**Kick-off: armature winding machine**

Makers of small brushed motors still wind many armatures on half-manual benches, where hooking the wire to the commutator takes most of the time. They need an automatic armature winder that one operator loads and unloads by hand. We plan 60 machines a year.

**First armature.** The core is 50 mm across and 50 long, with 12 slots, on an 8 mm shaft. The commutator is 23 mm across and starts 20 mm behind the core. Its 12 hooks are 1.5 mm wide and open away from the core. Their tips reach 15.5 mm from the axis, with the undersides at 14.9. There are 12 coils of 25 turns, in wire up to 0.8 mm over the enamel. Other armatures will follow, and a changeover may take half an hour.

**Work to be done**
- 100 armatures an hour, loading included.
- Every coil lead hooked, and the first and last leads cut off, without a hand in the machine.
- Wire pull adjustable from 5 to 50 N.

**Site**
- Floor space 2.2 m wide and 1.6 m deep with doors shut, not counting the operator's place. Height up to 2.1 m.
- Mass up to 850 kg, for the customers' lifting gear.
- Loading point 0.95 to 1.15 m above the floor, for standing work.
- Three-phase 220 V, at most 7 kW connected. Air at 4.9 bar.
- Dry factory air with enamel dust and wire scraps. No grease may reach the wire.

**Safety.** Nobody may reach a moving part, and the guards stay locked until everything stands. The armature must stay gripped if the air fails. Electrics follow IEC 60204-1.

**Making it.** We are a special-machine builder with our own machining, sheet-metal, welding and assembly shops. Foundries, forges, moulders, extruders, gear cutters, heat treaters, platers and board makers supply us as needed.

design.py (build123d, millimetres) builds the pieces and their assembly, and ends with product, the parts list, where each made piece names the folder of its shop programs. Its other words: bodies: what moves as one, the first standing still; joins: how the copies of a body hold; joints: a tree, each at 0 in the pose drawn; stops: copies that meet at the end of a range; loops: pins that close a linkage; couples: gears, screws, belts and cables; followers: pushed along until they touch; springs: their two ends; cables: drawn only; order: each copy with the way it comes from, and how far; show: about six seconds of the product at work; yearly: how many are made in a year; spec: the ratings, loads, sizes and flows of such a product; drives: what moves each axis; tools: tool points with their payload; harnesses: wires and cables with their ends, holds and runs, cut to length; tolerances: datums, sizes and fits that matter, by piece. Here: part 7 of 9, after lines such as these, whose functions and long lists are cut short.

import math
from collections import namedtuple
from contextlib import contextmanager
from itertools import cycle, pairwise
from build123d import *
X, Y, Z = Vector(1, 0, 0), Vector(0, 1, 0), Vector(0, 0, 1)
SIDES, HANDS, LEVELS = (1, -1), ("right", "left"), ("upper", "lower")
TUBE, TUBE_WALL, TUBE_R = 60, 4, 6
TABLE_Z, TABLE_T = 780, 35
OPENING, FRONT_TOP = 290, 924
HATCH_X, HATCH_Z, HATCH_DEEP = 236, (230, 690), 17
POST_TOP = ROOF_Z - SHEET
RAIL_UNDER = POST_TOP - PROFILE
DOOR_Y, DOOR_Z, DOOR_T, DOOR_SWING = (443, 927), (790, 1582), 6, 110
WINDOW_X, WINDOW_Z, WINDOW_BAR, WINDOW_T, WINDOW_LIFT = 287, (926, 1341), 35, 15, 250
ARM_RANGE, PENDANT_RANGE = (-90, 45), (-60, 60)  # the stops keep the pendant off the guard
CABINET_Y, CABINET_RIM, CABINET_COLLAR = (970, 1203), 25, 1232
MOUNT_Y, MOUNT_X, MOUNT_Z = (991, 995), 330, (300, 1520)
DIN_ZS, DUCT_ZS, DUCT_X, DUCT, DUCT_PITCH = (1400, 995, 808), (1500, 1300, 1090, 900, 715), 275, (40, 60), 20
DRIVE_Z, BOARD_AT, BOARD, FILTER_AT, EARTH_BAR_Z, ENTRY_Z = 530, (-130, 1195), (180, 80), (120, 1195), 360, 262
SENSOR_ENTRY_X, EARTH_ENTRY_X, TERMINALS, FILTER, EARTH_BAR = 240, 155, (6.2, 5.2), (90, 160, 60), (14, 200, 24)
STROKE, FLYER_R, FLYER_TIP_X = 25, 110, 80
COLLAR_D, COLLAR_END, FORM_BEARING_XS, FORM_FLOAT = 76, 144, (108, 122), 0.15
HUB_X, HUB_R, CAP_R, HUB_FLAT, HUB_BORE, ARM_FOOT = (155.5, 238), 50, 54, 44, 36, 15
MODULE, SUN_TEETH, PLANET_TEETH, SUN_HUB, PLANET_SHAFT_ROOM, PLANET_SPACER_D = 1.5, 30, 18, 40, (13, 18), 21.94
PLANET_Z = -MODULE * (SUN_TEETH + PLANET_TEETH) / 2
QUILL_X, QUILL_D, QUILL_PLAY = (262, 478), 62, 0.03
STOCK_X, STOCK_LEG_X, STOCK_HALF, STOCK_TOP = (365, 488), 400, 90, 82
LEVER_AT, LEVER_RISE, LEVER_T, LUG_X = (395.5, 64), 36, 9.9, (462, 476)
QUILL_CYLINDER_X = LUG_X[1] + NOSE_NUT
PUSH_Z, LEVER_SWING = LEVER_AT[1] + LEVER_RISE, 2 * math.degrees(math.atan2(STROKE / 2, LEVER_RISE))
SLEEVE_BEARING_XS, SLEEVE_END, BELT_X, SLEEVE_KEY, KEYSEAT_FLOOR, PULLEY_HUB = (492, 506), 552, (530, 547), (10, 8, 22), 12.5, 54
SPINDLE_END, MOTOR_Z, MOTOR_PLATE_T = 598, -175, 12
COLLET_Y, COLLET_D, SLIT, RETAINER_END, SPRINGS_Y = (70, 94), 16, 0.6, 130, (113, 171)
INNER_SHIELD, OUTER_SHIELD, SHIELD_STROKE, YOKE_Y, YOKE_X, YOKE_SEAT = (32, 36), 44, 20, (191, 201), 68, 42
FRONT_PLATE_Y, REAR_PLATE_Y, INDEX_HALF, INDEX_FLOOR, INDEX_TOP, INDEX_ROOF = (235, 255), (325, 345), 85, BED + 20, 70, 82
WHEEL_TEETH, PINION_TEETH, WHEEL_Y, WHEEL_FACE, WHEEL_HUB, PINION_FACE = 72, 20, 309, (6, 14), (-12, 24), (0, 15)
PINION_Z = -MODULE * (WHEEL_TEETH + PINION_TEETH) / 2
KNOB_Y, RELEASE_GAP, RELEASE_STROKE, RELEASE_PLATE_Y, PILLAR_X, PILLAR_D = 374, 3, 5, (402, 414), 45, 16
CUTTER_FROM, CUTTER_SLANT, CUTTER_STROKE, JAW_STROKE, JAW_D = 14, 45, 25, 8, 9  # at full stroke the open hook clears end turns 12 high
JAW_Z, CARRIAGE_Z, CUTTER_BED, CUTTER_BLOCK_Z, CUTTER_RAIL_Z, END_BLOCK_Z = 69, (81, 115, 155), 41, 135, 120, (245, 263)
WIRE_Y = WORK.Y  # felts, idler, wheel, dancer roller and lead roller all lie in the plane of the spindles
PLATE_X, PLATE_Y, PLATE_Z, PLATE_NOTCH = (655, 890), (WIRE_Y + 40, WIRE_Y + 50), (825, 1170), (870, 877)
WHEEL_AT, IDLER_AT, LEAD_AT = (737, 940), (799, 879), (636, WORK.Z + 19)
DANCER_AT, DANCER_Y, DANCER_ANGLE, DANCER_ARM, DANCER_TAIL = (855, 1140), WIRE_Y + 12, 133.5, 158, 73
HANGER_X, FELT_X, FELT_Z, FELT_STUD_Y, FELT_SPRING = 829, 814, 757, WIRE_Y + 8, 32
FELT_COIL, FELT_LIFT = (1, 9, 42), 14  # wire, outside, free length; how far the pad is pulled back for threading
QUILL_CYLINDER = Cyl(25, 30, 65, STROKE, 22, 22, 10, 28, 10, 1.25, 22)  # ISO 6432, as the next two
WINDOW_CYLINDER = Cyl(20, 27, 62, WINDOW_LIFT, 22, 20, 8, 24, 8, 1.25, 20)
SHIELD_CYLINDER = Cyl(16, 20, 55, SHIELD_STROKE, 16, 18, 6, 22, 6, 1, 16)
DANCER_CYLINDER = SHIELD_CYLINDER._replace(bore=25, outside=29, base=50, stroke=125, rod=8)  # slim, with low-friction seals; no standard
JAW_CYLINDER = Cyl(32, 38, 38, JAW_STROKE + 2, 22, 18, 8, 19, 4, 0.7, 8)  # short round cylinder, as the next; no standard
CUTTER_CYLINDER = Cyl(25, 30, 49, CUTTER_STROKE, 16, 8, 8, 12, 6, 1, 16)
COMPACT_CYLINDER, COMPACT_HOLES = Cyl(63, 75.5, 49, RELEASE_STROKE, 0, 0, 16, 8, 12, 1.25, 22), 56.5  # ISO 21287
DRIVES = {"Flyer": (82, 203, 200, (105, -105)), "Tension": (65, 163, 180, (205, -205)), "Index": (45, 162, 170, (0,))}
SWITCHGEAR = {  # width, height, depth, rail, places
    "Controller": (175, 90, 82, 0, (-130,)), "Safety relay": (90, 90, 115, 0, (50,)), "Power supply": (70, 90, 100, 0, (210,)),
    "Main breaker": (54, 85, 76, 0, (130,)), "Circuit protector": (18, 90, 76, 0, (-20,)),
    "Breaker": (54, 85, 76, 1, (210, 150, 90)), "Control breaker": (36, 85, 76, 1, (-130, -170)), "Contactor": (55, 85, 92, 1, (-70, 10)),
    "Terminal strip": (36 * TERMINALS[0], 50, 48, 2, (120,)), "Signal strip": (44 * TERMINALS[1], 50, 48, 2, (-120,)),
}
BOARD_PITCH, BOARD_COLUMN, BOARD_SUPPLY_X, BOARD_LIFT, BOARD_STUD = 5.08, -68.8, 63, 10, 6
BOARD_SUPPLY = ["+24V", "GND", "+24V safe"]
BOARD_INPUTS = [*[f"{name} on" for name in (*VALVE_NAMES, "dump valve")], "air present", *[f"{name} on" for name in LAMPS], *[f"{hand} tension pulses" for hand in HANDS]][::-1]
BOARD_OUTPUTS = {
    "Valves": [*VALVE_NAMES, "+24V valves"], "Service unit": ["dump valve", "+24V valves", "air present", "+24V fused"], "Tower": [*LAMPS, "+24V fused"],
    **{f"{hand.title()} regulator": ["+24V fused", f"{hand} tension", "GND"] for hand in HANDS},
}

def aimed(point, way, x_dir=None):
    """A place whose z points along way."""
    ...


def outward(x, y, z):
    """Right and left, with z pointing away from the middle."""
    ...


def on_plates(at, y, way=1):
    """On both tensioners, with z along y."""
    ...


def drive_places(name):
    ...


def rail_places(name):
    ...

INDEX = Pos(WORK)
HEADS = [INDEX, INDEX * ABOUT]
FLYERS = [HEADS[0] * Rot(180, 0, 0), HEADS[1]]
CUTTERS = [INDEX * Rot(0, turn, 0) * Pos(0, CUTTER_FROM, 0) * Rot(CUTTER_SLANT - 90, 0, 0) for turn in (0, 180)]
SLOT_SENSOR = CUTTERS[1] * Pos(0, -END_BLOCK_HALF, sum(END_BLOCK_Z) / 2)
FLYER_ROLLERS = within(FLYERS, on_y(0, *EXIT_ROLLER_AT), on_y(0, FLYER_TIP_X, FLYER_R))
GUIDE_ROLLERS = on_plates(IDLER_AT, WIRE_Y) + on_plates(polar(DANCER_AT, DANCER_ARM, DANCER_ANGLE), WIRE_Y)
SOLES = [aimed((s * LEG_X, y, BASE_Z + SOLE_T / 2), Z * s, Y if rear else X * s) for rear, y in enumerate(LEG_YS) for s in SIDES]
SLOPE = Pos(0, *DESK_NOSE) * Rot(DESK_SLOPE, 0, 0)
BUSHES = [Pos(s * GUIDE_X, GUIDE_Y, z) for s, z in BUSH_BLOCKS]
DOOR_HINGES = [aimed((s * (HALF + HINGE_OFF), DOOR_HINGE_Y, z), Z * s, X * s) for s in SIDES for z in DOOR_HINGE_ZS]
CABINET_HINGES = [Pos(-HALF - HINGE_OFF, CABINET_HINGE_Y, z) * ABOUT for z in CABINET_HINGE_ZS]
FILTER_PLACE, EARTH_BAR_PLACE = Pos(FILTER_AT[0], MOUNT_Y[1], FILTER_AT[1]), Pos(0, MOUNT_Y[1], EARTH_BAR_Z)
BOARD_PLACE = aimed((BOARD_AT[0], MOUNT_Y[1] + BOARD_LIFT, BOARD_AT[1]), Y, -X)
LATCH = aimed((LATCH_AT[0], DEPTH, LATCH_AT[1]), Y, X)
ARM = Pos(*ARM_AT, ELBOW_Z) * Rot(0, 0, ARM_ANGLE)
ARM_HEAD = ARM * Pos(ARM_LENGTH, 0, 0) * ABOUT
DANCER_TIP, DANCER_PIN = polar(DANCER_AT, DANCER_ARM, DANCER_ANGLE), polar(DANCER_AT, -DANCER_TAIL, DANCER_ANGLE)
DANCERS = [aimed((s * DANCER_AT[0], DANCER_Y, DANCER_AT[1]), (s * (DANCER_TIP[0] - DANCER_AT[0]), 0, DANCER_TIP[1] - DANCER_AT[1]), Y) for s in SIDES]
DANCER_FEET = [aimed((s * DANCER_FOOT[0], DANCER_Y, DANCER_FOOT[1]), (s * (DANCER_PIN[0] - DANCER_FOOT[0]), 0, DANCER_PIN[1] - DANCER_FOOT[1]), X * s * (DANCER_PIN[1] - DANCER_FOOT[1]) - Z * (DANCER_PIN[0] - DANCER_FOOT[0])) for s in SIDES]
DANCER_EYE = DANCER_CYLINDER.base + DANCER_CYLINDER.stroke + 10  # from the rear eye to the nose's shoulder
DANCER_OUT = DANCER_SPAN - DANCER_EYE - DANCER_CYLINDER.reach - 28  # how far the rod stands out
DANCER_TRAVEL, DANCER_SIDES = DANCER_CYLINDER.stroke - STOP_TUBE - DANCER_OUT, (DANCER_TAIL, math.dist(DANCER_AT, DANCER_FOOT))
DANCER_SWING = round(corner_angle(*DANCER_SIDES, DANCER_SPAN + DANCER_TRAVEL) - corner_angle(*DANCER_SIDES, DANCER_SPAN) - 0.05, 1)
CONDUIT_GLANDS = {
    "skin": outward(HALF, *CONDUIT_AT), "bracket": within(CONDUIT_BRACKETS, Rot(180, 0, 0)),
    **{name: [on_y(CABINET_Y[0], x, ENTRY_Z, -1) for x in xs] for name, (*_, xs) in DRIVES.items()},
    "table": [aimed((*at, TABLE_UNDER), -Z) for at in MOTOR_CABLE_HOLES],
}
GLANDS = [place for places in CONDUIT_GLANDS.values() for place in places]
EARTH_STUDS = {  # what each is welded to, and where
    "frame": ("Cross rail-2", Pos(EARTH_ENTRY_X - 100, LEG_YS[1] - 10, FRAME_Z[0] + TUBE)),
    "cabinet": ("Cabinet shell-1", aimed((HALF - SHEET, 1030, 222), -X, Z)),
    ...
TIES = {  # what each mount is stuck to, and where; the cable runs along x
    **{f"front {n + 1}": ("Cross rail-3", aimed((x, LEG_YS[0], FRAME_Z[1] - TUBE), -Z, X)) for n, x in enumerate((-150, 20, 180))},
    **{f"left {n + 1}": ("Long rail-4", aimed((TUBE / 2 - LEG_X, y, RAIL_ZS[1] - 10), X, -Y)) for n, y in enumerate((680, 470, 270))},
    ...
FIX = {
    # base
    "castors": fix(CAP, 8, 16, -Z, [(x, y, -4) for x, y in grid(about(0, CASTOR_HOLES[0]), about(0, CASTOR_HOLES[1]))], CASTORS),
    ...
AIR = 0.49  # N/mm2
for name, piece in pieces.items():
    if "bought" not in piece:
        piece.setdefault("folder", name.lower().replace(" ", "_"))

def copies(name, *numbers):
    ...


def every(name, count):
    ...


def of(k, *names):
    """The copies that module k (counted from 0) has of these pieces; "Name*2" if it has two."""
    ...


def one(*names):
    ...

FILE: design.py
def fixed(name, k=None, field="screw"):
    """The screws, or nuts, of a set; k: only those of the right (0) or left (1) module."""
    piece, count = getattr(FIX[name], field), len(FIX[name].seats)
    before = sum(len(FIX[other].seats) for other in list(FIX)[: list(FIX).index(name)] if getattr(FIX[other], field) == piece)
    names = copies(piece, *range(before + 1, before + count + 1))
    return names if k is None else names[k * count // 2 : (k + 1) * count // 2]


def nuts_of(*names, k=None):
    return [copy for name in names for copy in fixed(name, k, "nut")]


def point(frame, *xyz):
    return list((frame * Pos(*xyz)).position)


def way(frame, vector):
    return (frame * Pos(vector)).position - frame.position


def tie_mount(name):
    return f"Tie mount-{list(TIES).index(name) + 1}"


def earthing(name):
    """The stud and the nut of an earth point."""
    return of(list(EARTH_STUDS).index(name), "Earth stud", "Earth nut")


bodies, joins, joints, stops, loops, couples, springs, drives, cables = {"frame": []}, [], [], [], [], [], [], [], []


def join(how, first, *others):
    joins.extend([first, other, how] for other in others)


def joint(name, kind, on, members, at, axis, span=None, **more):
    """A joint, and the body of the same name that it moves."""
    bodies[name] = members
    joints.append({"name": name, "type": kind, "on": on, "moves": name, "at": list(at), "axis": list(axis), **({"range": list(span)} if span else {}), **more})


def stop(name, between, *values):
    stops.extend({"joint": name, "at": value, "between": between} for value in values)


def air_drive(name, by, c, speed, arm=1, pulls=True):
    """Rated by the pull of the cylinder, unless it only pushes; the peak by its push; arm: metres, on a hinge."""
    force = AIR * math.pi / 4 * arm
    drives.append({"joint": name, "by": by, "rated": round(force * (c.bore**2 - pulls * c.rod**2), 1), "peak": round(force * c.bore**2, 1), "speed": speed, "brake": False})


def servo_drive(name, by, torque, rpm):
    drives.append({"joint": name, "by": by, "rated": torque, "peak": round(3 * torque, 1), "speed": 6 * rpm, "brake": False})


# MIG fillets on the frame, TIG stitches on sheet
for k in (0, 1):
    front, rear, strut, skin, wrap = *of(k, "Front leg", "Rear leg", "Strut"), f"{HANDS[k].title()} skin-1", f"{HANDS[k].title()} housing wrap-1"
    rails = copies("Long rail", k + 1, k + 3)
    join("weld", front, *of(k, "Sole plate", "Table pad", "Wing gusset"), *rails, *copies("Cross rail", 1, 3), skin)
    join("weld", rear, *of(k + 2, "Sole plate", "Table pad"), *of(k, "Leg bush*2"), *rails, *copies("Cross rail", 2, 4), skin)
    join("weld", strut, *rails, "Valve plate-1", f"Wing gusset-{k + 3}")
    join("weld", rails[0], "Floor pan-1", skin)
    join("weld", rails[1], f"Table pad-{k + 5}", f"Wing gusset-{k + 3}")
    join("weld", *of(k, "Wing arm", "Table pad", "Wing gusset"))
    join("weld", *of(k + 2, "Wing arm", "Wing gusset"), f"Table pad-{k + 5}")
    join("weld", wrap, *of(k, "Housing front", "Housing back"))
join("weld", "Front panel-1", *one("Desk shell", "Tray back", "Tray cheek*2", "Hatch ledge*2"))
join("weld", "Tray floor-1", *one("Tray back", "Tray cheek*2"))
join("weld", "Desk shell-1", *one("Desk cheek*2", "Tray cheek*2"))
join("weld", *one("Pendant shell", "Pendant right side", "Pendant left side", "Pendant boss"))
join("weld", *one("Cabinet shell", "Cabinet lid*2", "Plate spacer*6", "Hinge pad*3"))
for k in (0, 1):
    join("weld", *of(k, "Cabinet lid", "Cabinet sill"))
for n, (host, _) in enumerate(EARTH_STUDS.values()):  # stud welds
    join("weld", f"Earth stud-{n + 1}", host)
for n, (host, _) in enumerate(TIES.values()):
    join("glue", f"Tie mount-{n + 1}", host)

# Clinch nuts
for host, *names in (("Left skin", "service cover"), ("Desk shell", "button plates"), ("Roof", "tower"), ("Pendant shell", "pendant cover"), ("Cabinet shell", "fans"), ("Mounting plate", "drives", "mains filter", "earth bar")):
    join("press", *one(host), *nuts_of(*names))
for k in (0, 1):
    join("press", *of(k, "Housing back"), *nuts_of("housing panes", k=k))
    join("press", f"{HANDS[k].title()} housing wrap-1", *nuts_of("belt covers", k=k))
    join("press", *of(k, "Belt cover"), *nuts_of("spindle guards", k=k))

# Guard, window, doors and pendant
join("press", *one("Left post", "Post cap"))
join("snap", *one("Hatch", "Recessed pull*2"))
join("glue", *one("Cabinet door", "Door gasket"))
join("glue", *one("Touch panel", "Screen glass", "Screen key*8"))
join("press", *one("Arm tube", "Foot seal", "Head seal"))
for n, panel in enumerate(one("Button plate*2", "Button plate*2", "Pendant shell", "Pendant shell")):
    join("glue", panel, f"Legend plate-{n + 1}")
for name, count in (("Roof duct", 2), ("Cross duct", len(DUCT_ZS)), ("Riser duct", 2)):
    for k in range(count):
        join("snap", *of(k, name + " lid", name))
for name, (*_, rail, xs) in SWITCHGEAR.items():
    join("snap", f"DIN rail-{rail + 1}", *every(name, len(xs)))
for k in range(len(BUSHES)):
    join("glue", *of(k, "Bush block", "Ball bush"))

# Castors, feet, buttons, isolator handle, clamp screws, wing nuts and stop collars turn or slide by hand; they have no joints here
joint("window", "slide", "frame", one("Right stile", "Left stile", "Window rail*2", "Window pane", "Bush block*3", "Ball bush*3", "Window lug", "Window tongue", "Push rod", "Window piston")
      + [c for name in ("window corners", "window pane", "bush blocks", "window lug", "window tongue", "push rod") for c in fixed(name)], BUSHES[0].position, Z, (0, WINDOW_LIFT))  # shut, the bolt inside the switch holds it
stop("window", one("Window piston", "Window cylinder"), 0, WINDOW_LIFT)
air_drive("window", one("Window cylinder", "Window piston"), WINDOW_CYLINDER, 250, pulls=False)  # it shuts with 70 N, its weight included
joint("hatch", "slide", "frame", one("Hatch", "Recessed pull*2"), (0, 0, sum(HATCH_Z) / 2), -Y, (0, 150), loose=True, holds_by=one("Hatch magnet", "Hatch"))
for k, hand in enumerate(HANDS):
    joint(f"{hand} door", "hinge", "frame", of(k, "Side door", "Lock stile", "Hinge stile", "Door rail*2", "Hinge door leaf*2", "Door handle", "Guard tongue") + fixed("hinges on doors", k) + fixed("door panes", k)
          + fixed("door handles", k) + fixed("guard tongues", k), DOOR_HINGES[2 * k].position, Z * SIDES[k], (0, DOOR_SWING), holds_by="hand")  # shut, the bolt inside the switch holds it
    for upright in of(k, "Lock stile", "Hinge stile"):
        join("weld", upright, *of(k, "Door rail*2"))
    stop(f"{hand} door", of(k, "Side door", "Guard switch"), 0)
    stop(f"{hand} door", of(k, "Side door") + of(2 * k, "Hinge frame leaf"), DOOR_SWING)
joint("cabinet door", "hinge", "frame", one("Cabinet door", "Door gasket", "Latch housing", "Latch nut") + copies("Hinge door leaf", 5, 6, 7) + fixed("hinges on cabinet door")
      + fixed("hinges on cabinet door", field="nut") + earthing("door"), CABINET_HINGES[1].position, Z, (0, DOOR_SWING), after={"latch": 90}, holds_by="hand")
stop("cabinet door", ["Cabinet door-1", "Hinge frame leaf-6"], DOOR_SWING)
joint("latch", "hinge", "cabinet door", one("Latch insert", "Latch cam"), LATCH.position, Y, holds_by=one("Latch insert", "Latch housing"))  # stops inside the latch end its quarter turn
joint("pendant arm", "hinge", "frame", one("Foot elbow", "Foot elbow lid", "Arm tube", "Foot seal", "Head seal", "Head elbow", "Head elbow lid", "Clamp lever") + fixed("arm tube") + fixed("elbow lids") + fixed("arm clamp"),
      ARM.position, Z, ARM_RANGE, holds_by=fixed("arm clamp") + one("Arm foot"))
stop("pendant arm", one("Foot elbow", "Arm foot"), *ARM_RANGE)
joint("pendant", "hinge", "pendant arm", one("Pendant coupling", "Pendant shell", "Pendant right side", "Pendant left side", "Pendant boss", "Pendant cover", "Touch panel", "Screen glass", "Screen key*8",
      "Screen clip*4", "Grip end*2", "Grip tube", "White button", "Stop button body", "Stop button") + ["Button body-5"] + of(2, "Button nut*2", "Legend plate*2")
      + fixed("pendant") + fixed("screen clips") + fixed("pendant grip") + fixed("pendant cover") + nuts_of("pendant cover") + earthing("pendant") + [tie_mount("pendant")], ARM_HEAD.position, Z, PENDANT_RANGE, holds_by=one("Clamp lever", "Pendant coupling"))
stop("pendant", one("Pendant coupling", "Head elbow"), *PENDANT_RANGE)

# Flyer heads
for k, hand in enumerate(HANDS):
    head, flyer, out, side = HEADS[k], FLYERS[k], X * SIDES[k], Y * SIDES[k]
    quill, spin, planet, form, sleeve, motor, lever, piston = (f"{hand} {name}" for name in ("quill", "flyer", "planets", "form", "sleeve", "flyer motor", "lever", "quill piston"))
    fixed_sun, form_sun = of(k, "Sun gear*2")
    joint(quill, "slide", "frame", [fixed_sun, *of(k, "Quill", "Quill nose", "Sensor bracket", "Home sensor", "Spindle bearing outer*2"), *fixed("sensor brackets", k), *fixed("quill noses", k)], point(head, 430, 0, 0), -out, (0, STROKE))
    joint(spin, "hinge", quill, of(k, "Flyer spindle", "Spindle bearing inner*2", "Spindle spacer", "Locknut", "Eyelet", "Flyer hub", "Flyer cap", "Planet cover", "Balance slug*2", "Flyer arm", "Drive pin", "Roller pin", "Flyer roller core*2",
          "Planet bearing outer*2", "Planet spacer", "Form bearing inner*2", "Nose washer", "Stop collar")
          + [c for name in ("flyer caps", "planet spacers", "planet covers", "flyer arms", "tip rollers", "spindle noses", "stop collars") for c in fixed(name, k)], point(head, QUILL_X[0], 0, 0), out)
    joint(planet, "hinge", spin, of(k, "Planet shaft", "Planet gear*2", "Planet bearing inner*2"), point(flyer, HUB_X[1], 0, PLANET_Z), out)
    joint(form, "hinge", spin, [form_sun, *of(k, "Form collar", "Form plate", "Form dowel*2", "Winding form", "Lead guide", "Form bearing outer*2")]
          + [c for name in ("form plates", "forms", "lead guides") for c in fixed(name, k)], point(head, FORM_BEARING_XS[1], 0, 0), out)
    for n, name in enumerate(("exit roller", "tip roller")):
        joint(f"{hand} {name}", "hinge", spin, of(2 * k + n, "Flyer roller"), FLYER_ROLLERS[2 * k + n].position, way(flyer, Y * SIDES[n]))
    joint(sleeve, "hinge", "frame", of(k, "Drive sleeve", "Sleeve bearing inner*2", "Sleeve key", "Sleeve circlip", "Spindle pulley"), point(head, SLEEVE_BEARING_XS[1], 0, 0), out)
    # The motor plate slides in its slots to set the belt, and the form plate turns in its own to set the form; both stand as clamped
    joint(motor, "hinge", "frame", of(k, "Flyer motor shaft", "Motor pulley") + fixed("motor pulleys", k), point(head, STOCK_X[1], 0, MOTOR_Z), out)
    joint(lever, "hinge", "frame", of(k, "Quill lever", "Lever bush"), point(head, LEVER_AT[0], 0, LEVER_AT[1]), side)
    joint(piston, "slide", "frame", of(k, "Quill piston", "Quill fork", "Fork nut", "Fork pin", "Large clip"), point(head, QUILL_CYLINDER_X, 0, PUSH_Z), out, (0, STROKE))
    loops += [{"type": "slot", "between": [quill, lever], "at": point(head, LEVER_AT[0] + STROKE / 2, 0, LEVER_AT[1] - LEVER_RISE), "axis": list(side), "along": [0, 0, 1]},
              {"type": "slot", "between": [lever, piston], "at": point(head, LEVER_AT[0] - STROKE / 2, 0, PUSH_Z), "axis": list(side), "along": list((Z * LEVER_RISE - out * STROKE / 2).normalized())}]
    stop(quill, of(k, "Quill piston", "Quill cylinder"), 0)
    stop(quill, of(k, "Stop collar", "Drive sleeve"), STROKE)
    couples += [{"follows": sleeve, "drive": spin, "ratio": 1, "between": of(k, "Drive sleeve", "Flyer spindle")},
                {"follows": motor, "drive": sleeve, "between": of(k, "Motor pulley", "Spindle pulley"), "belt": f"Belt-{k + 1}"},
                {"follows": planet, "drive": spin, "ratio": SUN_TEETH / PLANET_TEETH, "between": [f"Planet gear-{2 * k + 1}", fixed_sun], "planet": True},
                {"follows": form, "drive": planet, "ratio": -PLANET_TEETH / SUN_TEETH, "between": [form_sun, f"Planet gear-{2 * k + 2}"]}]
    servo_drive(spin, of(k, "Flyer motor case", "Flyer motor shaft"), 6.2, 3000)
    air_drive(quill, of(k, "Quill cylinder", "Quill piston"), QUILL_CYLINDER, 100)
    join("press", *of(k, "Headstock", "Headstock dowel*2", "Lever pin", "Quill wiper"))
    join("press", *of(k, "Quill lever", "Lever bush"))
    join("snap", *of(k, "Large clip", "Fork pin"))
    join("press", f"Quill nose-{k + 1}", fixed_sun)
    join("press", f"Form collar-{k + 1}", form_sun)
    join("press", *of(k, "Form plate", "Form dowel*2"))
    join("press", *of(k, "Flyer spindle", "Drive pin", "Roller pin"))
    join("press", *of(k, "Flyer hub", "Balance slug*2"))
    join("glue", *of(k, "Flyer spindle", "Eyelet"))
    join("press", *of(k, "Planet shaft", "Planet gear*2"))
    join("press", *of(k, "Flyer cap", "Planet bearing outer*2"))
    join("press", *of(k, "Quill", "Spindle bearing outer*2"))

# Indexing head and cutters
joint("index", "hinge", "frame", one("Index spindle", "Index bearing inner*2", "Index spacer", "Index key", "Index wheel", "Backlash wheel", "Collet", "Collet retainer", "Disc springs", "Armature core", "Commutator")
      + ["Locknut-3"] + fixed("backlash wheel"), point(INDEX, 0, FRONT_PLATE_Y[0], 0), Y)
joint("index motor", "hinge", "frame", one("Index motor shaft", "Index pinion") + fixed("index pinion"), point(INDEX, 0, REAR_PLATE_Y[1], PINION_Z), Y)
couples.append({"follows": "index motor", "drive": "index", "ratio": -WHEEL_TEETH / PINION_TEETH, "between": one("Index pinion", "Index wheel")})
servo_drive("index", one("Index motor case", "Index motor shaft"), 4.4, 600)
joint("release", "slide", "frame", one("Release piston", "Release claw", "Claw nut"), point(INDEX, 0, RELEASE_PLATE_Y[1], 0), Y, (0, RELEASE_STROKE))
stop("release", one("Release piston", "Release cylinder"), 0, RELEASE_STROKE)
air_drive("release", one("Release cylinder", "Release piston"), COMPACT_CYLINDER, 50)
joint("collet", "slide", "index", one("Collet actuator", "Release rod", "Release knob"), point(INDEX, 0, SPRINGS_Y[0], 0), Y, (0, RELEASE_STROKE - RELEASE_GAP))
springs.append({"copy": "Disc springs-1", "from": ["index", point(INDEX, 0, SPRINGS_Y[1], 0)], "to": ["collet", point(INDEX, 0, SPRINGS_Y[0], 0)]})
joint("shield", "slide", "frame", one("Outer shield", "Shield yoke", "Shield piston") + ["Rod nut-5"], point(INDEX, 0, YOKE_Y[0], 0), Y, (0, SHIELD_STROKE))
stop("shield", one("Shield piston", "Shield cylinder"), 0, SHIELD_STROKE)
air_drive("shield", one("Shield cylinder", "Shield piston"), SHIELD_CYLINDER, 200)
join("press", *one("Outer shield", "Shield yoke"))
join("glue", *one("Inner shield", "Shield bush"))
join("press", *one("Index base", "Index dowel*6"))
join("press", *one("Index front plate", "Index bearing outer", "Shield dowel*2"))
join("press", "Index rear plate-1", "Index bearing outer-2", "Blanking plug-1")
for k, level in enumerate(LEVELS):
    cutter, hook, inward = f"{level} cutter", f"{level} hook", way(CUTTERS[k], -Z)
    joint(cutter, "slide", "frame", of(k, "Cutter block", "Cutter carriage", "Cutter sleeve", "Hook cylinder", "Cutter piston") + of(k + 2, "Rod nut", "Nose nut") + of(k, "Elbow fitting*2") + fixed("carriages", k) + fixed("cutter sleeves", k),
          point(CUTTERS[k], 0, CUTTER_BED - 5, CUTTER_BLOCK_Z), inward, (0, CUTTER_STROKE))
    joint(hook, "slide", cutter, of(k, "Cutter hook", "Hook piston"), point(CUTTERS[k], 0, 0, CARRIAGE_Z[0]), -inward, (0, JAW_STROKE))
    stop(cutter, of(k, "Cutter piston", "Cutter cylinder"), 0, CUTTER_STROKE)
    stop(hook, of(k, "Hook piston", "Hook cylinder"), 0)
    stop(hook, of(k, "Cutter hook", "Cutter sleeve"), JAW_STROKE)
    air_drive(cutter, of(k, "Cutter cylinder", "Cutter piston"), CUTTER_CYLINDER, 200)
    air_drive(hook, of(k, "Hook cylinder", "Hook piston"), JAW_CYLINDER, 100)

# Tensioners
for k, hand in enumerate(HANDS):
    s, dancer, barrel, rod = SIDES[k], f"{hand} dancer", f"{hand} dancer cylinder", f"{hand} dancer piston"
    joint(f"{hand} tension wheel", "hinge", "frame", of(k, "Tension motor shaft", "Tension hub", "Tension wheel", "Hub cap") + [c for name in ("tension hubs", "tension wheels", "hub caps") for c in fixed(name, k)], on_plates(WHEEL_AT, PLATE_Y[1])[k].position, Y * s)
    servo_drive(f"{hand} tension wheel", of(k, "Tension motor case", "Tension motor shaft"), 2.4, 3000)
    joint(dancer, "hinge", "frame", [f"Guide roller core-{k + 3}", *of(k, "Dancer shaft", "Dancer bearing inner*2", "Dancer nut", "Dancer arm", "Dancer tip")] + fixed("dancer arms", k) + fixed("dancer rollers", k),
          on_plates(DANCER_AT, PLATE_Y[0])[k].position, Y * -s, (0, DANCER_SWING))
    joint(barrel, "hinge", "frame", of(k, "Dancer cylinder"), DANCER_FEET[k].position, Y * -s)
    joint(rod, "slide", barrel, of(k, "Dancer piston", "Dancer fork", "Rod nut", "Dancer pin") + of(k + 2, "Small clip"), point(DANCER_FEET[k], 0, 0, DANCER_EYE), way(DANCER_FEET[k], Z), (-DANCER_OUT, DANCER_TRAVEL))
    loops.append({"between": [rod, dancer], "at": list(on_plates(DANCER_PIN, DANCER_Y)[k].position), "axis": [0, 1, 0]})
    stop(dancer, of(k, "Dancer arm", "Dancer buffer"), 0)
    stop(dancer, of(k, "Dancer piston", "Dancer cylinder"), DANCER_SWING)
    air_drive(dancer, of(k, "Dancer cylinder", "Dancer piston"), DANCER_CYLINDER, 200, 0.047)
    joint(f"{hand} idler", "hinge", "frame", of(k, "Guide roller"), GUIDE_ROLLERS[k].position, Y * -s)
    joint(f"{hand} dancer roller", "hinge", dancer, of(k + 2, "Guide roller"), GUIDE_ROLLERS[k + 2].position, Y * -s)
    joint(f"{hand} lead roller", "hinge", "frame", of(k, "Lead roller"), on_plates(LEAD_AT, WIRE_Y)[k].position, Y * s)
    join("press", *of(k, "Dancer boss", "Dancer bearing outer*2"))
    join("glue", *of(k, "Dancer boss", "Tensioner plate"))
    join("snap", *of(k, "Small clip", "Clevis pin"))
    join("snap", f"Small clip-{k + 3}", f"Dancer pin-{k + 1}")
    join("glue", f"Felt hanger-{k + 1}", f"Eyelet-{k + 3}")
    inner_pad, outer_pad = of(k, "Felt pad*2")  # self-adhesive
    join("glue", f"Felt anvil-{k + 1}", inner_pad)
    join("glue", f"Felt plate-{k + 1}", outer_pad)
    felt, stud = f"{hand} felt", outward(FELT_X + 10, FELT_STUD_Y, FELT_Z)[k]
    joint(felt, "slide", "frame", [*of(k, "Felt plate"), outer_pad], point(stud, 0, 0, -2), X * s, (0, FELT_LIFT))
    stop(felt, [outer_pad, inner_pad], 0)
    springs.append({"copy": f"Felt spring-{k + 1}", "from": ["frame", point(stud, 0, 0, FELT_SPRING)], "to": [felt, point(stud, 0, 0, 0)]})


# ---------------------------------------------------------------- order of assembly
# Locknuts, release rod, push rod, cutter hooks, dancer tips and felt studs are fitted with thread lock.
order = []
benches = [order]


def put(names, side, travel, *detour):
    """One step; detour: further straight moves of the way in, counted outward."""
    if detour:
        benches[-1].append({"put": names, "path": [list(move) for move in (Vector(side) * travel, *detour)]})
    else:
        benches[-1].append({"put": names, "from": list(side), "travel": travel})


def stack(names, side, travel):
    for name in names:
        put([name], side, travel)


@contextmanager
def aside(name, first, side, travel, *detour):
    """A group that is built on first, and then fitted from side."""
    benches.append([{"put": first}])
    yield
    order.append({"group": name, "steps": benches.pop()})
    put(["@" + name], side, travel, *detour)


def screwed(*names, k=None, room=1, detour=()):
    """Sets of screws, with their hexagon nuts."""
    for name in names:
        f, sides = FIX[name], {}
        for n, copy in enumerate(fixed(name)):
            if copy in fixed(name, k):
                sides.setdefault(tuple(round(v, 6) for v in way(f.seats[n], Z)), []).append(n)
        for side, numbers in sides.items():
            put([fixed(name)[n] for n in numbers], side, f.length + room, *detour)
            if f.nut == f"Nut M{f.d}":
                put([fixed(name, field="nut")[n] for n in numbers], -Vector(side), 12)


def with_nuts(profile_copy, nut_copies, along, length, side, travel):
    with aside(profile_copy.lower() + " with nuts", [profile_copy], side, travel):
        put(nut_copies, along, length)


def bearing(name, k):
    return of(k, name + " bearing inner", name + " bearing outer")


def earthed(*names):
    for name in names:
        stack(earthing(name), way(EARTH_STUDS[name][1], Z), 15)


def stuck(*hosts, detour=()):
    """The tie mounts on these copies."""
    for host in hosts:
        names = [name for name in TIES if TIES[name][0] == host]
        put([tie_mount(name) for name in names], way(TIES[names[0]][1], Z), 15, *detour)


# Base
order.append({"put": ["Long rail-1"]})
stack(["Front leg-1", "Rear leg-1", "Strut-1", "Long rail-3"], X, 80)
stack([*one("Cross rail*4", "Valve plate"), *of(1, "Front leg", "Rear leg", "Long rail", "Strut"), "Long rail-4"], -X, 80)
stack(one("Sole plate*4", "Floor pan"), -Z, 40)
put(one("Table pad*6"), Z, 40)
put(one("Leg bush*4"), Y, 40)
for k, hand in enumerate(HANDS):
    stack([*of(k, "Wing gusset", "Wing arm"), *of(k + 2, "Wing gusset", "Wing arm"), f"{hand.title()} skin-1"], X * SIDES[k], 220)
earthed("frame")
put(nuts_of("service cover"), X, 15)
for k in (0, 1):
    put(of(k, "Conduit gland", "Sensor gland"), X * SIDES[k], 20)
    put(of(k, "Conduit gland nut", "Sensor gland nut"), X * -SIDES[k], 90)
stuck("Cross rail-3", "Long rail-4", "Valve plate-1")
stuck("Long rail-1", detour=[X * -120])
put(one("Valve grommet"), -Y, 15)
put(one("Air inlet"), -X, 30)
put(one("Air inlet nut"), X, 120)
for k in range(len(SOLES)):
    put(of(k, "Castor fork", "Castor wheel"), -Z, 15)
for pair in (0, 1):
    screwed("castors", k=pair)
for k in range(len(SOLES)):
    with aside(f"foot {k + 1}", of(k, "Foot pad", "Foot stud"), -Z, 60):
        put(of(k, "Foot nut"), Z, 80)
put(one("Valve manifold", "Service unit", "Safety valve", "Dancer regulator*2"), -Y, 60)
screwed("manifold", "service unit", "safety valve", "regulators")
with aside("table unit", one("Table"), Z, 60):
    put(copies("Conduit gland", 10, 11, 12), -Z, 20)
    put(one("Hose gland*2", "Bundle gland", "Trunk gland", "Sensor box") + copies("Sensor gland", 6, 7, 8), Z, 20)
    screwed("sensor box", "table earth")
    stuck("Table-1")
screwed("table")
put(one("Window cylinder", "Window piston"), -Z, 70)
put(one("Large fitting*2"), -X, 20)
put(one("Outrigger*2"), Z, 40)
screwed("outriggers")

# Flyer heads
for k, hand in enumerate(HANDS):
    out, side, arm = X * SIDES[k], Y * SIDES[k], way(FLYERS[k], Z)
    with aside(f"{hand} head", of(k, "Headstock"), Z, 60):
        put(of(k, "Quill wiper"), -out, 20)
        with aside(f"{hand} quill unit", of(k, "Flyer spindle"), -out, 250):
            put(of(k, "Drive pin"), -arm, 20)
            put(of(2 * k, "Flyer roller", "Flyer roller core"), arm, 40)
            put(of(k, "Roller pin"), Y, 40)
            with aside(f"{hand} hub", of(k, "Flyer hub"), arm, 40):
                put(of(k, "Balance slug*2"), out, 50)
            with aside(f"{hand} planet carrier", of(k, "Flyer cap"), -arm, 40):
                put(of(k, "Planet spacer"), out, 90)
                screwed("planet spacers", k=k)
                put(bearing("Planet", 2 * k + 1), -out, 20)
                put(of(k, "Planet shaft"), out, 110)
                put(bearing("Planet", 2 * k), out, 30)
                put(of(2 * k, "Planet gear"), out, 20)
                stack(of(2 * k + 1, "Planet gear") + of(k, "Planet cover"), -out, 20)
                screwed("planet covers", k=k)
            put(of(k, "Flyer arm"), arm, 30)
            put(of(2 * k + 1, "Flyer roller", "Flyer roller core"), arm, 40)
            screwed("flyer caps", "flyer arms", "tip rollers", k=k)
            with aside(f"{hand} nose", of(k, "Quill nose"), out, 380):
                put(of(2 * k, "Sun gear"), -out, 30)
            put(bearing("Spindle", 2 * k), out, 350)
            stack(of(k, "Spindle spacer", "Quill"), out, 350)
            put(bearing("Spindle", 2 * k + 1), out, 150)
            stack(of(k, "Locknut", "Eyelet"), out, 150)
            put(of(k, "Sensor bracket"), -side, 40)
            put(of(k, "Home sensor"), -side, 20)
            screwed("quill noses", "sensor brackets", k=k)
            with aside(f"{hand} collar", of(k, "Form collar"), -out, 110):
                put(of(2 * k + 1, "Sun gear"), out, 20)
            for n in (1, 0):
                put(bearing("Form", 2 * k + n), -out, 50)
            put(of(k, "Nose washer"), -out, 20)
            screwed("spindle noses", k=k)
            put(of(k, "Form plate"), -out, 50)
            screwed("form plates", k=k)
            put(of(k, "Form dowel*2"), -out, 20)
            put(of(k, "Winding form"), -out, 40)
            put(of(k, "Lead guide"), Y, 20)
            screwed("forms", "lead guides", k=k)
        put(of(k, "Quill key"), side, 30)
        screwed("quill keys", k=k)
        with aside(f"{hand} lever unit", of(k, "Quill lever"), Z, 110):
            put(of(k, "Lever bush"), Y, 30)
        put(of(k, "Lever pin"), Y, 110)
        put(of(k, "Quill fork", "Grease nipple"), Z, 40)
        put(of(k, "Fork pin"), -side, 30)
        put(of(k, "Large clip"), -out, 20)
        put(of(k, "Fork nut", "Nose nut"), Z, 45)
        put(of(k, "Quill cylinder", "Quill piston"), out, 90)
        put(of(k + 1, "Large fitting*2"), Y, 20)
        with aside(f"{hand} sleeve unit", of(k, "Drive sleeve"), out, 130):
            for n in (0, 1):
                put(bearing("Sleeve", 2 * k + n), out, 70)
            put(of(k, "Drive housing"), -out, 50)
            put(of(k, "Housing circlip"), out, 40)
            put(of(k, "Sleeve key"), Z, 10)
            stack(of(k, "Spindle pulley", "Sleeve circlip"), out, 40)
        with aside(f"{hand} motor unit", of(k, "Motor plate"), out, 200):
            put(of(k, "Flyer motor case", "Flyer motor shaft"), -out, 70)
            put(of(k, "Motor pulley"), out, 50)
            screwed("flyer motors", "motor pulleys", k=k)
        screwed("drive housings", "motor plates", k=k)
        benches[-1].append({"put": of(k, "Belt"), "in_place": "wound"})  # endless: it is laid on with the motor plate raised in its slots
        put(of(k, "Stop collar"), out, 40)
        screwed("stop collars", k=k)
    screwed("headstocks", k=k)
    put(of(k, "Headstock dowel*2"), Z, 50)
for k in (0, 1):
    put(of(k, "Tie bar"), Y * SIDES[k], 60)
screwed("tie bars")

# Indexing head
with aside("indexing head", one("Index front plate"), Y, 200):
    put(bearing("Index", 0), -Y, 20)
    with aside("collet spindle", one("Index spindle"), -Y, 160):
        with aside("draw rod", one("Release rod"), -Y, 280):
            put(one("Collet actuator"), -Y, 20)
            put(one("Disc springs"), Y, 280)
        stack(one("Collet", "Collet retainer"), -Y, 70)
    put(one("Shield dowel*2"), -Y, 20)
    put(one("Index spacer"), Y, 150)
    put(one("Index key"), Z, 20)
    with aside("split wheel", one("Index wheel"), Y, 100):
        put(one("Backlash wheel"), -Y, 30)
        screwed("backlash wheel")
    put(one("Index rear plate"), Y, 100)
    put(bearing("Index", 1), Y, 60)
    stack(["Locknut-3", "Release knob-1"], Y, 50)
    put(one("Index base"), -Z, 30)
    put(one("Index dowel*4"), -Z, 40)
    put(one("Index top plate"), Z, 50)
    with aside("index motor unit", one("Index motor case", "Index motor shaft"), Y, 50):
        put(one("Index pinion"), -Y, 40)
        screwed("index pinion")
    with aside("inner shield unit", one("Inner shield"), -Y, 180):
        put(one("Shield bush"), Y, 170)
    screwed("index plates", "index top on rear", "index top on front", "index motor", "inner shield")
    put(one("Pillar*2"), Y, 40)
    with aside("release unit", one("Release plate"), Z, 80):
        put(one("Release cylinder", "Release piston"), Y, 40)
        screwed("release cylinder")
        stack(one("Claw nut", "Release claw"), -Y, 30)
    screwed("pillars")
    put(one("Shield cylinder", "Shield piston"), Y, 290)
    put(one("Blanking plug"), Y, 20)
    stack(["Shield nut-1", "Rod nut-5"], -Y, 50)
    with aside("outer shield unit", one("Outer shield"), -Y, 180):
        put(one("Shield yoke"), Y, 20)
    for k, level in enumerate(LEVELS):
        back, up = way(CUTTERS[k], Z), way(CUTTERS[k], -Y)
        with aside(f"{level} cutter unit", of(k, "Cutter bracket"), Z * SIDES[k], 90):
            put(of(k, "Cutter rail"), up, 20)
            screwed("cutter rails", k=k)
            put(of(k, "Cutter end block"), up, 30)
            screwed("end blocks", k=k)
            put(of(k, "Cutter cylinder", "Cutter piston"), -back, 40)
            put(of(k + 2, "Rod nut"), -back, 30)
            with aside(f"{level} cutter slide", of(k, "Cutter carriage"), -back, 70):
                put(of(k, "Cutter block"), -up, 20)
                screwed("carriages", k=k)
                put(of(k + 2, "Nose nut"), back, 50)
                put(of(k, "Hook cylinder", "Hook piston"), back, 50)
                stack(of(k, "Cutter sleeve", "Cutter hook"), -back, 35)
                screwed("cutter sleeves", k=k)
            screwed("cutter cylinders", k=k)
    put(one("Slot sensor"), way(SLOT_SENSOR, -Y), 20)
    screwed("cutter brackets", "slot sensor")
    put(one("Small fitting*2"), X, 20)
    stack(["Hose bracket-1", "Bundle gland-2"], Y, 20)
    put(["Large gland nut-2"], -Y, 20)
    screwed("hose bracket")
    put(one("Case plug"), Z, 20)
    for hand, s in zip(HANDS, SIDES):
        put(one(f"{hand.title()} gear cover"), X * s, 20)
    screwed("gear covers")
    stuck("Index top plate-1")
    put(copies("Small fitting", *range(3, 7)) + one("Elbow fitting*4"), -X, 20)
    put(of(3, "Large fitting*2"), Z, 20)

screwed("index base")
put(copies("Index dowel", 5, 6), Z, 40)
put(one("Armature core", "Commutator"), -Y, 160)

# Guard and window
for k, hand in enumerate(HANDS):
    feet, ducts = nuts_of("post brackets"), nuts_of("roof ducts", k=k)
    with_nuts(f"{hand.title()} post-1", nuts_of("front posts", "front panel", "front panel top", "rail brackets on posts", "head brackets on posts", k=k), Z, POST_TOP, -Y, 100)
    with_nuts(f"Mid post-{k + 1}", [feet[k], ducts[0], *nuts_of("guard switches", k=k)], Z, RAIL_UNDER - TABLE_Z, Z, 40)
    with_nuts(f"Rear post-{k + 1}", [feet[k + 2], ducts[1], *nuts_of("hinges on posts", "cabinet on posts", k=k)], Z, RAIL_UNDER - TABLE_Z, Z, 40)
    with_nuts(f"Side rail-{k + 1}", [nuts_of("rail brackets")[k]], -Y, 50, X * SIDES[k], 60)
    put(of(k, "Side pane"), Z, 430)
    with_nuts(f"{hand.title()} top rail-1", [nuts_of("rail brackets")[k + 2], *nuts_of("roof", k=k)], -Y, CABINET_Y[0], Z, 60)
with_nuts("Front rail-1", nuts_of("head brackets", "arm plate on rail"), X, 2 * OPENING, Z, 60)
put(one("Rear rail"), Z, 60)
for k in (0, 1):
    stack([*copies("Corner bracket", *range(k + 1, 11, 2)), *of(k, "Pane block", "Rod holder")], X * -SIDES[k], 50)
    screwed("front posts", k=k, room=TUBE, detour=[X * -SIDES[k] * 170])
    screwed("side rails", "rail brackets on posts", k=k, room=45, detour=[X * -SIDES[k] * 60])
screwed("post feet", "post brackets", "top rails", "rear rail", "pane blocks")
screwed("rail brackets", "head brackets on posts", "head brackets", room=40)
screwed("rod holders", k=0)
put(one("Push rod"), Z, 40)
with aside("sliding window", one("Right stile"), Z, 13, Y * -80):
    stack(one("Window rail*2", "Left stile", "Window pane", "Window lug"), Y, 30)
    for k in range(len(BUSHES)):
        put(of(k, "Bush block"), Y, 30)
        put(of(k, "Ball bush"), Z, 45)
    screwed("window corners", "window pane", "bush blocks", "window lug")
    put(one("Guide rod*2"), Z, 460)
    put(of(1, "Rod holder*2"), Z, 20)
screwed("rod holders", k=1)
screwed("push rod")
put(one("Window switch", "Window tongue"), -Y, 60)  # the tongue stands in its slot, which lines the two up
screwed("window tongue", "window switch")
put(one("Upper pane"), Z, 310)
screwed("upper pane")
with aside("front", one("Front panel"), -Y, 60):
    put(one("Hatch ledge*2"), Y, 40)
    stack(one("Tray back", "Tray floor", "Tray cheek*2"), -Y, 110)
    with_nuts("Desk shell-1", nuts_of("button plates"), way(SLOPE, -Z), 15, -Y, 110)
    put(one("Desk cheek*2"), -Y, 110)
    put(one("Hatch magnet*4"), -Y, 30)
    screwed("catches")
    put(one("Desk grommet*2"), Y, 40)
for k, hand in enumerate(HANDS):
    screwed("front panel", "front panel top", k=k, room=18, detour=[Y * 90, X * -SIDES[k] * 120])
    put(of(k, "Guard switch"), Y, 30)
    put(of(k, "Roof duct"), X * -SIDES[k], 40)
    screwed("guard switches", "roof ducts", k=k, room=12)
    with aside(f"{hand} housing", one(f"{hand.title()} housing wrap"), X * SIDES[k], 300):
        put(nuts_of("belt covers", k=k), X * -SIDES[k], 15)
        put(of(k, "Housing front"), -Y, 20)
        with_nuts(f"Housing back-{k + 1}", nuts_of("housing panes", k=k), -Y, 15, Y, 20)
        put(of(k, "Housing pane"), Y, 20)
        screwed("housing panes", k=k)
    with aside(f"{hand} belt cover", of(k, "Belt cover"), X * SIDES[k], 100):
        put(nuts_of("spindle guards", k=k), X * -SIDES[k], 15)
        put(of(k, "Spindle guard"), X * SIDES[k], 20)
        screwed("spindle guards", k=k)
stuck("Mid post-1", "Mid post-2")
with aside("roof unit", one("Roof"), Z, 30):
    put(nuts_of("tower"), -Z, 15)
    stuck("Roof-1")
put(one("Post cap"), Z, 30)
put(one("Tower base", "Green lens", "Amber lens", "Red lens", "Tower ring*2", "Tower cap"), Z, 30)
screwed("housing ends", "housing backs", "belt covers", "roof", "tower")

# Cabinet
with aside("cabinet", one("Cabinet shell"), Y, 60):
    put(nuts_of("fans"), X, 60)
    for k in (0, 1):
        stack(of(k, "Cabinet sill", "Cabinet lid"), Z * -SIDES[k], 40)
    put(one("Plate spacer*6"), Y, 30)
    put(one("Hinge pad*3"), X, 40)
    earthed("cabinet", "hinge side")
    stuck("Cabinet shell-1")
    put(copies("Conduit gland", *range(5, 10)) + copies("Sensor gland", 3, 4, 5) + one("Signal gland*2", "Roof grommet*2"), -Y, 20)
    put(copies("Conduit gland nut", *range(5, 12)) + copies("Sensor gland nut", 3, 4, 5), Y, 20)
    with aside("switchgear", one("Mounting plate"), Y, 260):
        put(nuts_of("drives", "mains filter", "earth bar"), -Y, 15)
        put(one("DIN rail*3", "Cross duct*5", "Riser duct*2", "Flyer drive*2", "Tension drive*2", "Index drive", "Mains filter", "Earth bar", "Board pillar*7"), Y, 70)
        screwed("din rails", "cross ducts", "riser ducts", "drives", "mains filter", "earth bar")
        put([copy for name, (*_, xs) in SWITCHGEAR.items() for copy in every(name, len(xs))] + one("Interface board"), Y, 70)
        screwed("board")
    put(one("Filter fan", "Outlet filter"), -X, 70)
    put(one("Isolator"), Y, 60, X * -40)
    put(one("Isolator handle", "Mains gland"), X, 30)
    put(one("Large gland nut"), -X, 50)
    screwed("mounting plate", "fans", "isolator")
for k in (0, 1):
    screwed("cabinet on legs", "cabinet on posts", k=k, room=140, detour=[X * -SIDES[k] * 40])

# Tensioners
for k, hand in enumerate(HANDS):
    out, along = X * SIDES[k], way(DANCERS[k], Z)
    with aside(f"{hand} tensioner", of(k, "Tensioner plate"), out, 80):
        stack(of(k, "Tensioner bar", "Felt hanger") + of(k + 2, "Eyelet"), -Z, 20)
        put(of(k, "Tension motor case", "Tension motor shaft"), Y, 50)
        stack(of(k, "Tension hub", "Tension wheel", "Hub cap", "Lead bracket", "Lead post", "Idler post", "Dancer buffer"), -Y, 40)
        put(of(k, "Guide roller", "Guide roller core"), -Y, 20)
        put(of(k, "Lead roller", "Lead roller core"), -Y, 20)
        stack(of(k, "Foot bracket", "Dancer clevis"), out, 30)
        put(of(k, "Hose grommet"), -Y, 20)
        put(of(k, "Conduit bracket"), Y, 40)
        put(of(k + 2, "Conduit gland"), -Z, 20)
        put(of(k + 2, "Conduit gland nut"), Z, 20)
        screwed("conduit brackets", k=k)
        screwed("tensioner plates", "hangers", "tension motors", "tension hubs", "tension wheels", "hub caps", "lead brackets", "lead rollers", "idlers", "buffers", "foot brackets", "clevises", k=k)
        put(of(k, "Dancer boss"), Y, 20)
        put(bearing("Dancer", 2 * k), -Y, 20)
        put(bearing("Dancer", 2 * k + 1), Y, 20)
        with aside(f"{hand} dancer unit", of(k, "Dancer shaft"), -Y, 50):
            put(of(k, "Dancer arm"), along, 100)
            put(of(k, "Dancer tip"), along, 20)
            put(of(k + 2, "Guide roller", "Guide roller core"), -Y, 20)
            screwed("dancer arms", "dancer rollers", k=k)
        put(of(k, "Dancer nut"), Y, 20)
        with aside(f"{hand} air spring", of(k, "Dancer cylinder", "Dancer piston"), out, 40):
            stack(of(k, "Rod nut", "Dancer fork"), way(DANCER_FEET[k], Z), 20)
        put(of(k, "Clevis pin", "Dancer pin"), -Y, 30)
        put(copies("Small clip", k + 1, k + 3), -Z, 15)
        with aside(f"{hand} felt clamp", of(k, "Felt anvil"), -Y, 50):
            stack(of(k, "Felt stud", "Felt pad*2", "Felt plate", "Felt spring", "Wing nut"), out, 70)
            put(of(k, "Wire sensor"), -Z, 20)
            screwed("wire sensors", k=k)
        screwed("anvils", k=k)
screwed("tensioner bars")

# Pendant, doors, desk buttons and hatch
put(one("Arm plate"), Z, 30)
screwed("arm plate", "arm plate on rail")
put(one("Arm foot", "Foot elbow", "Foot elbow lid"), Z, 30)
stack(fixed("arm foot"), Z, FIX["arm foot"].length + 1)
stack(one("Arm tube", "Foot seal", "Head seal"), way(ARM, X), 140)
put(one("Head elbow", "Head elbow lid", "Pendant coupling"), way(ARM, X), 60)
put(one("Clamp lever"), way(ARM_HEAD * Rot(0, 0, 225), X), 20)
screwed("arm tube", "arm clamp", "elbow lids")
with aside("pendant box", one("Pendant shell"), -Y, 120):
    put(nuts_of("pendant cover"), -Y, 15, X * 360)
    put(one("Pendant boss"), Z, 20)
    put(one("Pendant left side"), -X, 20)
    put(one("Pendant right side"), X, 20)
    earthed("pendant")
    stuck("Pendant shell-1", detour=[Z * -40, Y * 80])
    put(one("Grip end*2", "Grip tube"), X, 20)
    screwed("pendant grip")
screwed("pendant", room=25)
put(of(2, "Legend plate*2"), -Y, 20)
put(one("Touch panel", "Screen glass", "Screen key*8"), -Y, 60)
put(one("Screen clip*4"), Y, 50)
screwed("screen clips")
put(["Button body-5", "White button-1"], -Y, 40)
put(one("Stop button body", "Stop button"), -Y, 40)
put(of(2, "Button nut*2"), Y, 60, Z * 20)
put(one("Pendant cover"), -Z, 320)
screwed("pendant cover")
put(one("Cross duct lid*5", "Riser duct lid*2"), Y, 70)
with aside("cabinet door unit", one("Cabinet door"), -X, 17, Y * 90):
    earthed("door")
    put(one("Door gasket"), -Y, 40)
    put(one("Latch housing", "Latch insert"), Y, 60)
    stack(one("Latch nut", "Latch cam"), -Y, 50)
    for k in range(4, 7):
        put(of(k, "Hinge frame leaf", "Hinge door leaf"), -X, 20)
    screwed("hinges on cabinet door")
screwed("hinges on cabinet")
for k, hand in enumerate(HANDS):
    put(of(k, "Roof duct lid"), X * -SIDES[k], 20, Z * -100, X * SIDES[k] * 160)
    with aside(f"{hand} door unit", of(k, "Hinge stile"), X * SIDES[k], 40):
        stack(of(k, "Door rail*2", "Lock stile"), -Y, 20)
        put(of(k, "Side door"), X * SIDES[k], 20)
        screwed("door panes", k=k)
        for n in (0, 1):
            put(of(2 * k + n, "Hinge frame leaf", "Hinge door leaf"), X * SIDES[k], 20)
        put(of(k, "Door handle"), X * SIDES[k], 20)
        put(of(k, "Guard tongue"), X * -SIDES[k], 20)
        screwed("hinges on doors", "door handles", "guard tongues", k=k)
screwed("hinges on posts")
up = way(SLOPE, Z)
for k, hand in enumerate(HANDS):
    with aside(f"{hand} buttons", of(k, "Button plate"), up, 50):
        for n, colour in ((k, "Green"), (k + 2, "Yellow")):
            put([f"Button body-{n + 1}", f"{colour} button-{k + 1}"], up, 40)
            put(of(n, "Button nut"), -up, 40)
            put(of(n, "Legend plate"), up, 20)
screwed("button plates")
put(one("Service cover"), -X, 20)
screwed("service cover")
with aside("hatch unit", one("Hatch"), -Y, 40):
    put(one("Recessed pull*2"), -Y, 40)


# ---------------------------------------------------------------- cables and hoses
# Mains, 3 x 220 V, 20 A: gland, isolator, 25 A breaker, filter, two contactors in series, three 16 A breakers, terminal strip, flyer and index drives.
#   Flyer motors, 10 A each: flyer drives, 4 x 1.5 and encoder cable, in conduit under the table.
#   Tension motors, 4.5 A each: tension drives, 4 x 0.75 and encoder cable, in conduit through the side skins.
#     Each tension drive hangs on the DC link of its flyer's drive, which so takes back the braking power, 600 W at most.
#     It works as a brake: the controller sets its torque, and so the wire's tension, by 0 to 10 V, low for hooking and high for winding.
#   Index motor, 2.6 A: index drive, 4 x 0.75 and encoder cable, in conduit under the table.
#   Two 6 A breakers ahead of the contactors: power supply, and the drives' own electronics.
# Control, 24 V, 5 A: power supply, protector, signal strip; 2 A for controller, sensors and touch panel, 2 A for safety relay, interface board and fan.
#   Wire sensors, home sensors, slot sensor, desk buttons, and a switch at each end of quills, shield, cutters and window: controller inputs, by way of the signal strip.
#   Nine valves, dump valve, pressure switch, dancer regulators and signal tower: interface board.
#   Stop button, power button and two guard switches: safety relay, which drops both contactors and the valves.
#   The side doors stay locked until the relay's delay of 3 s has run; the flyers brake in 0.3 s, and without mains by their dynamic brakes.
#   Window lock: the relay's second zone. Asked to unlock, it takes the torque off all five drives, drops both channels of the safety valve, and draws the bolt only after the same 3 s.
#     The bolt holds 1000 N against the cylinder's 154, so neither a hand nor a wrong output lifts the window on running flyers; the torque returns only when it is locked.
# Earth: mains lead, earth bar, then cabinet and door, frame and table, drives and motors, filter, power supply and pendant.
# Air, 4.9 bar: inlet, service unit, then the manifold's first gallery for window, collet and the dancers' two regulators.
#   Its second gallery, for quills, shield, cutters and hooks, is fed through the safety valve: with the window open it is vented, whatever the controller does.
#   Pilot checks then keep the shut hooks on their wire ends.
harnesses, CONDUIT, LOGIC = [], "conduit 16.5", "+24V logic"
CORES = ["white", "brown", "green", "yellow", "grey", "pink", "blue", "red", "black", "violet", "grey-pink"]  # DIN 47100
PLUS, MINUS, SIGNALS = 1, 3, (4, 2)  # pins of M8 and M12 sensor plugs, IEC 60947-5-2
LANES = cycle([(y, across) for across in (0, 7) for y in (25, 16, 34, 43)])  # places in a duct's section
Row = namedtuple("Row", "end at side")  # terminals that face the duct above (1) or below (-1) them, or a riser (0)
DEVICES = {
    **{f"{name}-{n + 1}": (place, SWITCHGEAR[name][1]) for name in SWITCHGEAR for n, place in enumerate(rail_places(name))},
    **{f"{name} drive-{n + 1}": (place, DRIVES[name][1]) for name in DRIVES for n, place in enumerate(drive_places(name))},
    "Mains filter-1": (FILTER_PLACE, FILTER[0]), "Earth bar-1": (EARTH_BAR_PLACE, EARTH_BAR[0]),
}


def end(copy, by, place, **more):
    return {"on": copy, "by": by, "at": list(place.position), "out": list(way(place, Z)), **more}


def gripped(name, places, k, height):
    return {"by": f"{name}-{k + 1}", "at": point(places[k], 0, 0, height), "along": list(way(places[k], Z))}


def conduit_gland(where, k):
    return gripped("Conduit gland", GLANDS, GLANDS.index(CONDUIT_GLANDS[where][k]), 12)


def breakout(at, along):
    return {"at": list(at), "along": list(along)}


def harness(name, after):
    harnesses.append({"name": name, "after": after, "ends": {}, "holds": {}, "runs": [], "cables": []})
    return harnesses[-1]


def run(loom, start, free, *way_on, **more):
    """A free length from start, past points, to the last of way_on."""
    via = [start, free, *[list(p) for p in way_on[:-1]], way_on[-1]]
    loom["runs"].append({"via": via, **more} if more else via)


def tied(name, d):
    """A bundle of this diameter on its tie mount."""
    return {"tie": tie_mount(name), "at": point(TIES[name][1], 0, 0, 4.7 + d / 2), "along": list(way(TIES[name][1], X))}


def earth_ring(name):
    stud = EARTH_STUDS[name][1]
    return end(earthing(name)[0], "ring M6", stud * aimed((0, 0, 2), X), row=list(way(stud, Z)))


def cable(loom, kind, start, finish, nets, amps=0.1, pins=(1, 1)):
    """A control cable; pins: for each end the pin of its first core, or those of all its cores."""
    near, far = (range(at, at + len(nets)) if isinstance(at, int) else at for at in pins)
    loom["cables"].append({"kind": kind, "from": start, "to": finish, "cores": [[net, str(a), str(b), colour, amps] for net, a, b, colour in zip(nets, near, far, CORES)]})


def row(copy, side, x=0, pitch=5, y=30, by="ferrule"):
    """Terminals, or a plug, on the top or the underside of a device in the cabinet."""
    place = DEVICES[copy][0] * aimed((x, y, side * DEVICES[copy][1] / 2), Z * side)
    return Row(end(copy, by, place, **({"row": list(X), "pitch": pitch} if by == "ferrule" else {"row": list(Y)})), place.position, side)


def strip(k, side, first, count):
    """So many blocks of the right (0) or left (1) terminal strip, counted from its end at -x."""
    name = ("Terminal strip", "Signal strip")[k]
    return row(f"{name}-1", side, TERMINALS[k] * (first + count / 2) - SWITCHGEAR[name][0] / 2, TERMINALS[k], 22)


def board_row(title):
    blocks = {"Supply": BOARD_SUPPLY, "Controller": BOARD_INPUTS, **BOARD_OUTPUTS}
    n, side = list(blocks).index(title), -1 if title in BOARD_OUTPUTS else 1
    x = BOARD_COLUMN + BOARD_PITCH * sum(len(pins) + 1 for pins in list(blocks.values())[2:n]) if n else BOARD_SUPPLY_X
    at = BOARD_PLACE * Pos(x + BOARD_PITCH * (len(blocks[title]) - 1) / 2, side * BOARD[1] / 2, 6)
    return Row({"board": "Interface board-1", "ref": f"J{n + 1}", "out": list(Z * side)}, at.position, side)


def riser(s, z=0, start=None):
    """Where wires come into the right (1) or left (-1) riser: at z, or at the cross duct that they go to."""
    return Row(start, Vector(s * DUCT_X, 0, z), 0)


def into_duct(r, y, across):
    """Where wires that pass straight from a row through the nearest slot turn into their lane."""
    if not r.side:
        return r.at.X + across, MOUNT_Y[1] + y, r.at.Z
    z = min((z for z in DUCT_ZS if (z - r.at.Z) * r.side > 0), key=lambda z: abs(z - r.at.Z))
    slot = DUCT_PITCH * (r.at.X // DUCT_PITCH + 0.5)
    return round(slot + 0.7 * (slot - r.at.X)), MOUNT_Y[1] + y, z + across


def ducted(loom, start, a, finish, b, *before):
    """A run from start, past points, and through the ducts from row a to row b."""
    y, across = next(LANES)
    across *= max(-1, min(a.side + b.side, 1))
    s = math.copysign(1, next((r.at.X for r in (a, b) if not r.side), a.at.X + b.at.X))
    first, last = into_duct(a, y, across), into_duct(b, y, across)
    first = (*first[:2], first[2] or last[2])
    between = [(s * DUCT_X + across, *corner[1:]) for corner in (first, last) if first[2] != last[2]]
    loom["ends"] |= {name: r.end for name, r in ((start, a), (finish, b)) if r.end}
    corners = list(dict.fromkeys([first, *between, last])) if math.dist(first, last) > DUCT_PITCH / 2 else []
    whole = sum(math.dist(*pair) for pair in pairwise([(loom["ends"] | loom["holds"])[start].get("at", a.at), *before, *corners, b.at]))
    chiefly = [f"Cross duct-{DUCT_ZS.index(p[2] - across) + 1}" if p[2] == q[2] else f"Riser duct-{SIDES.index(s) + 1}" for p, q in pairwise(corners) if math.dist(p, q) > whole / 2 - 15]
    run(loom, start, 0, *before, *corners, finish, dressed=True, **{"in": duct for duct in chiefly})


def wired(name, size, amps, nets, *rows, before=()):
    """Single wires in the cabinet, from row to row."""
    loom, keys = harness(name, fixed("isolator")[-1]), "abcdef"[: len(rows)]
    for (start, a), (finish, b) in pairwise(zip(keys, rows)):
        ducted(loom, start, a, finish, b, *before)
        wires(loom, start, finish, size, amps, nets)
    return loom


def wires(loom, start, finish, size, amps, nets):
    loom.setdefault("wires", []).extend([net, f"{start}.{n + 1}", f"{finish}.{n + 1}", *([size, amps] if net != "PE" else [size.split(" mm2")[0] + " mm2 green-yellow"])] for n, net in enumerate(nets))


def phases(name, count=3):
    return [f"{name} L{n + 1}" for n in range(count)]
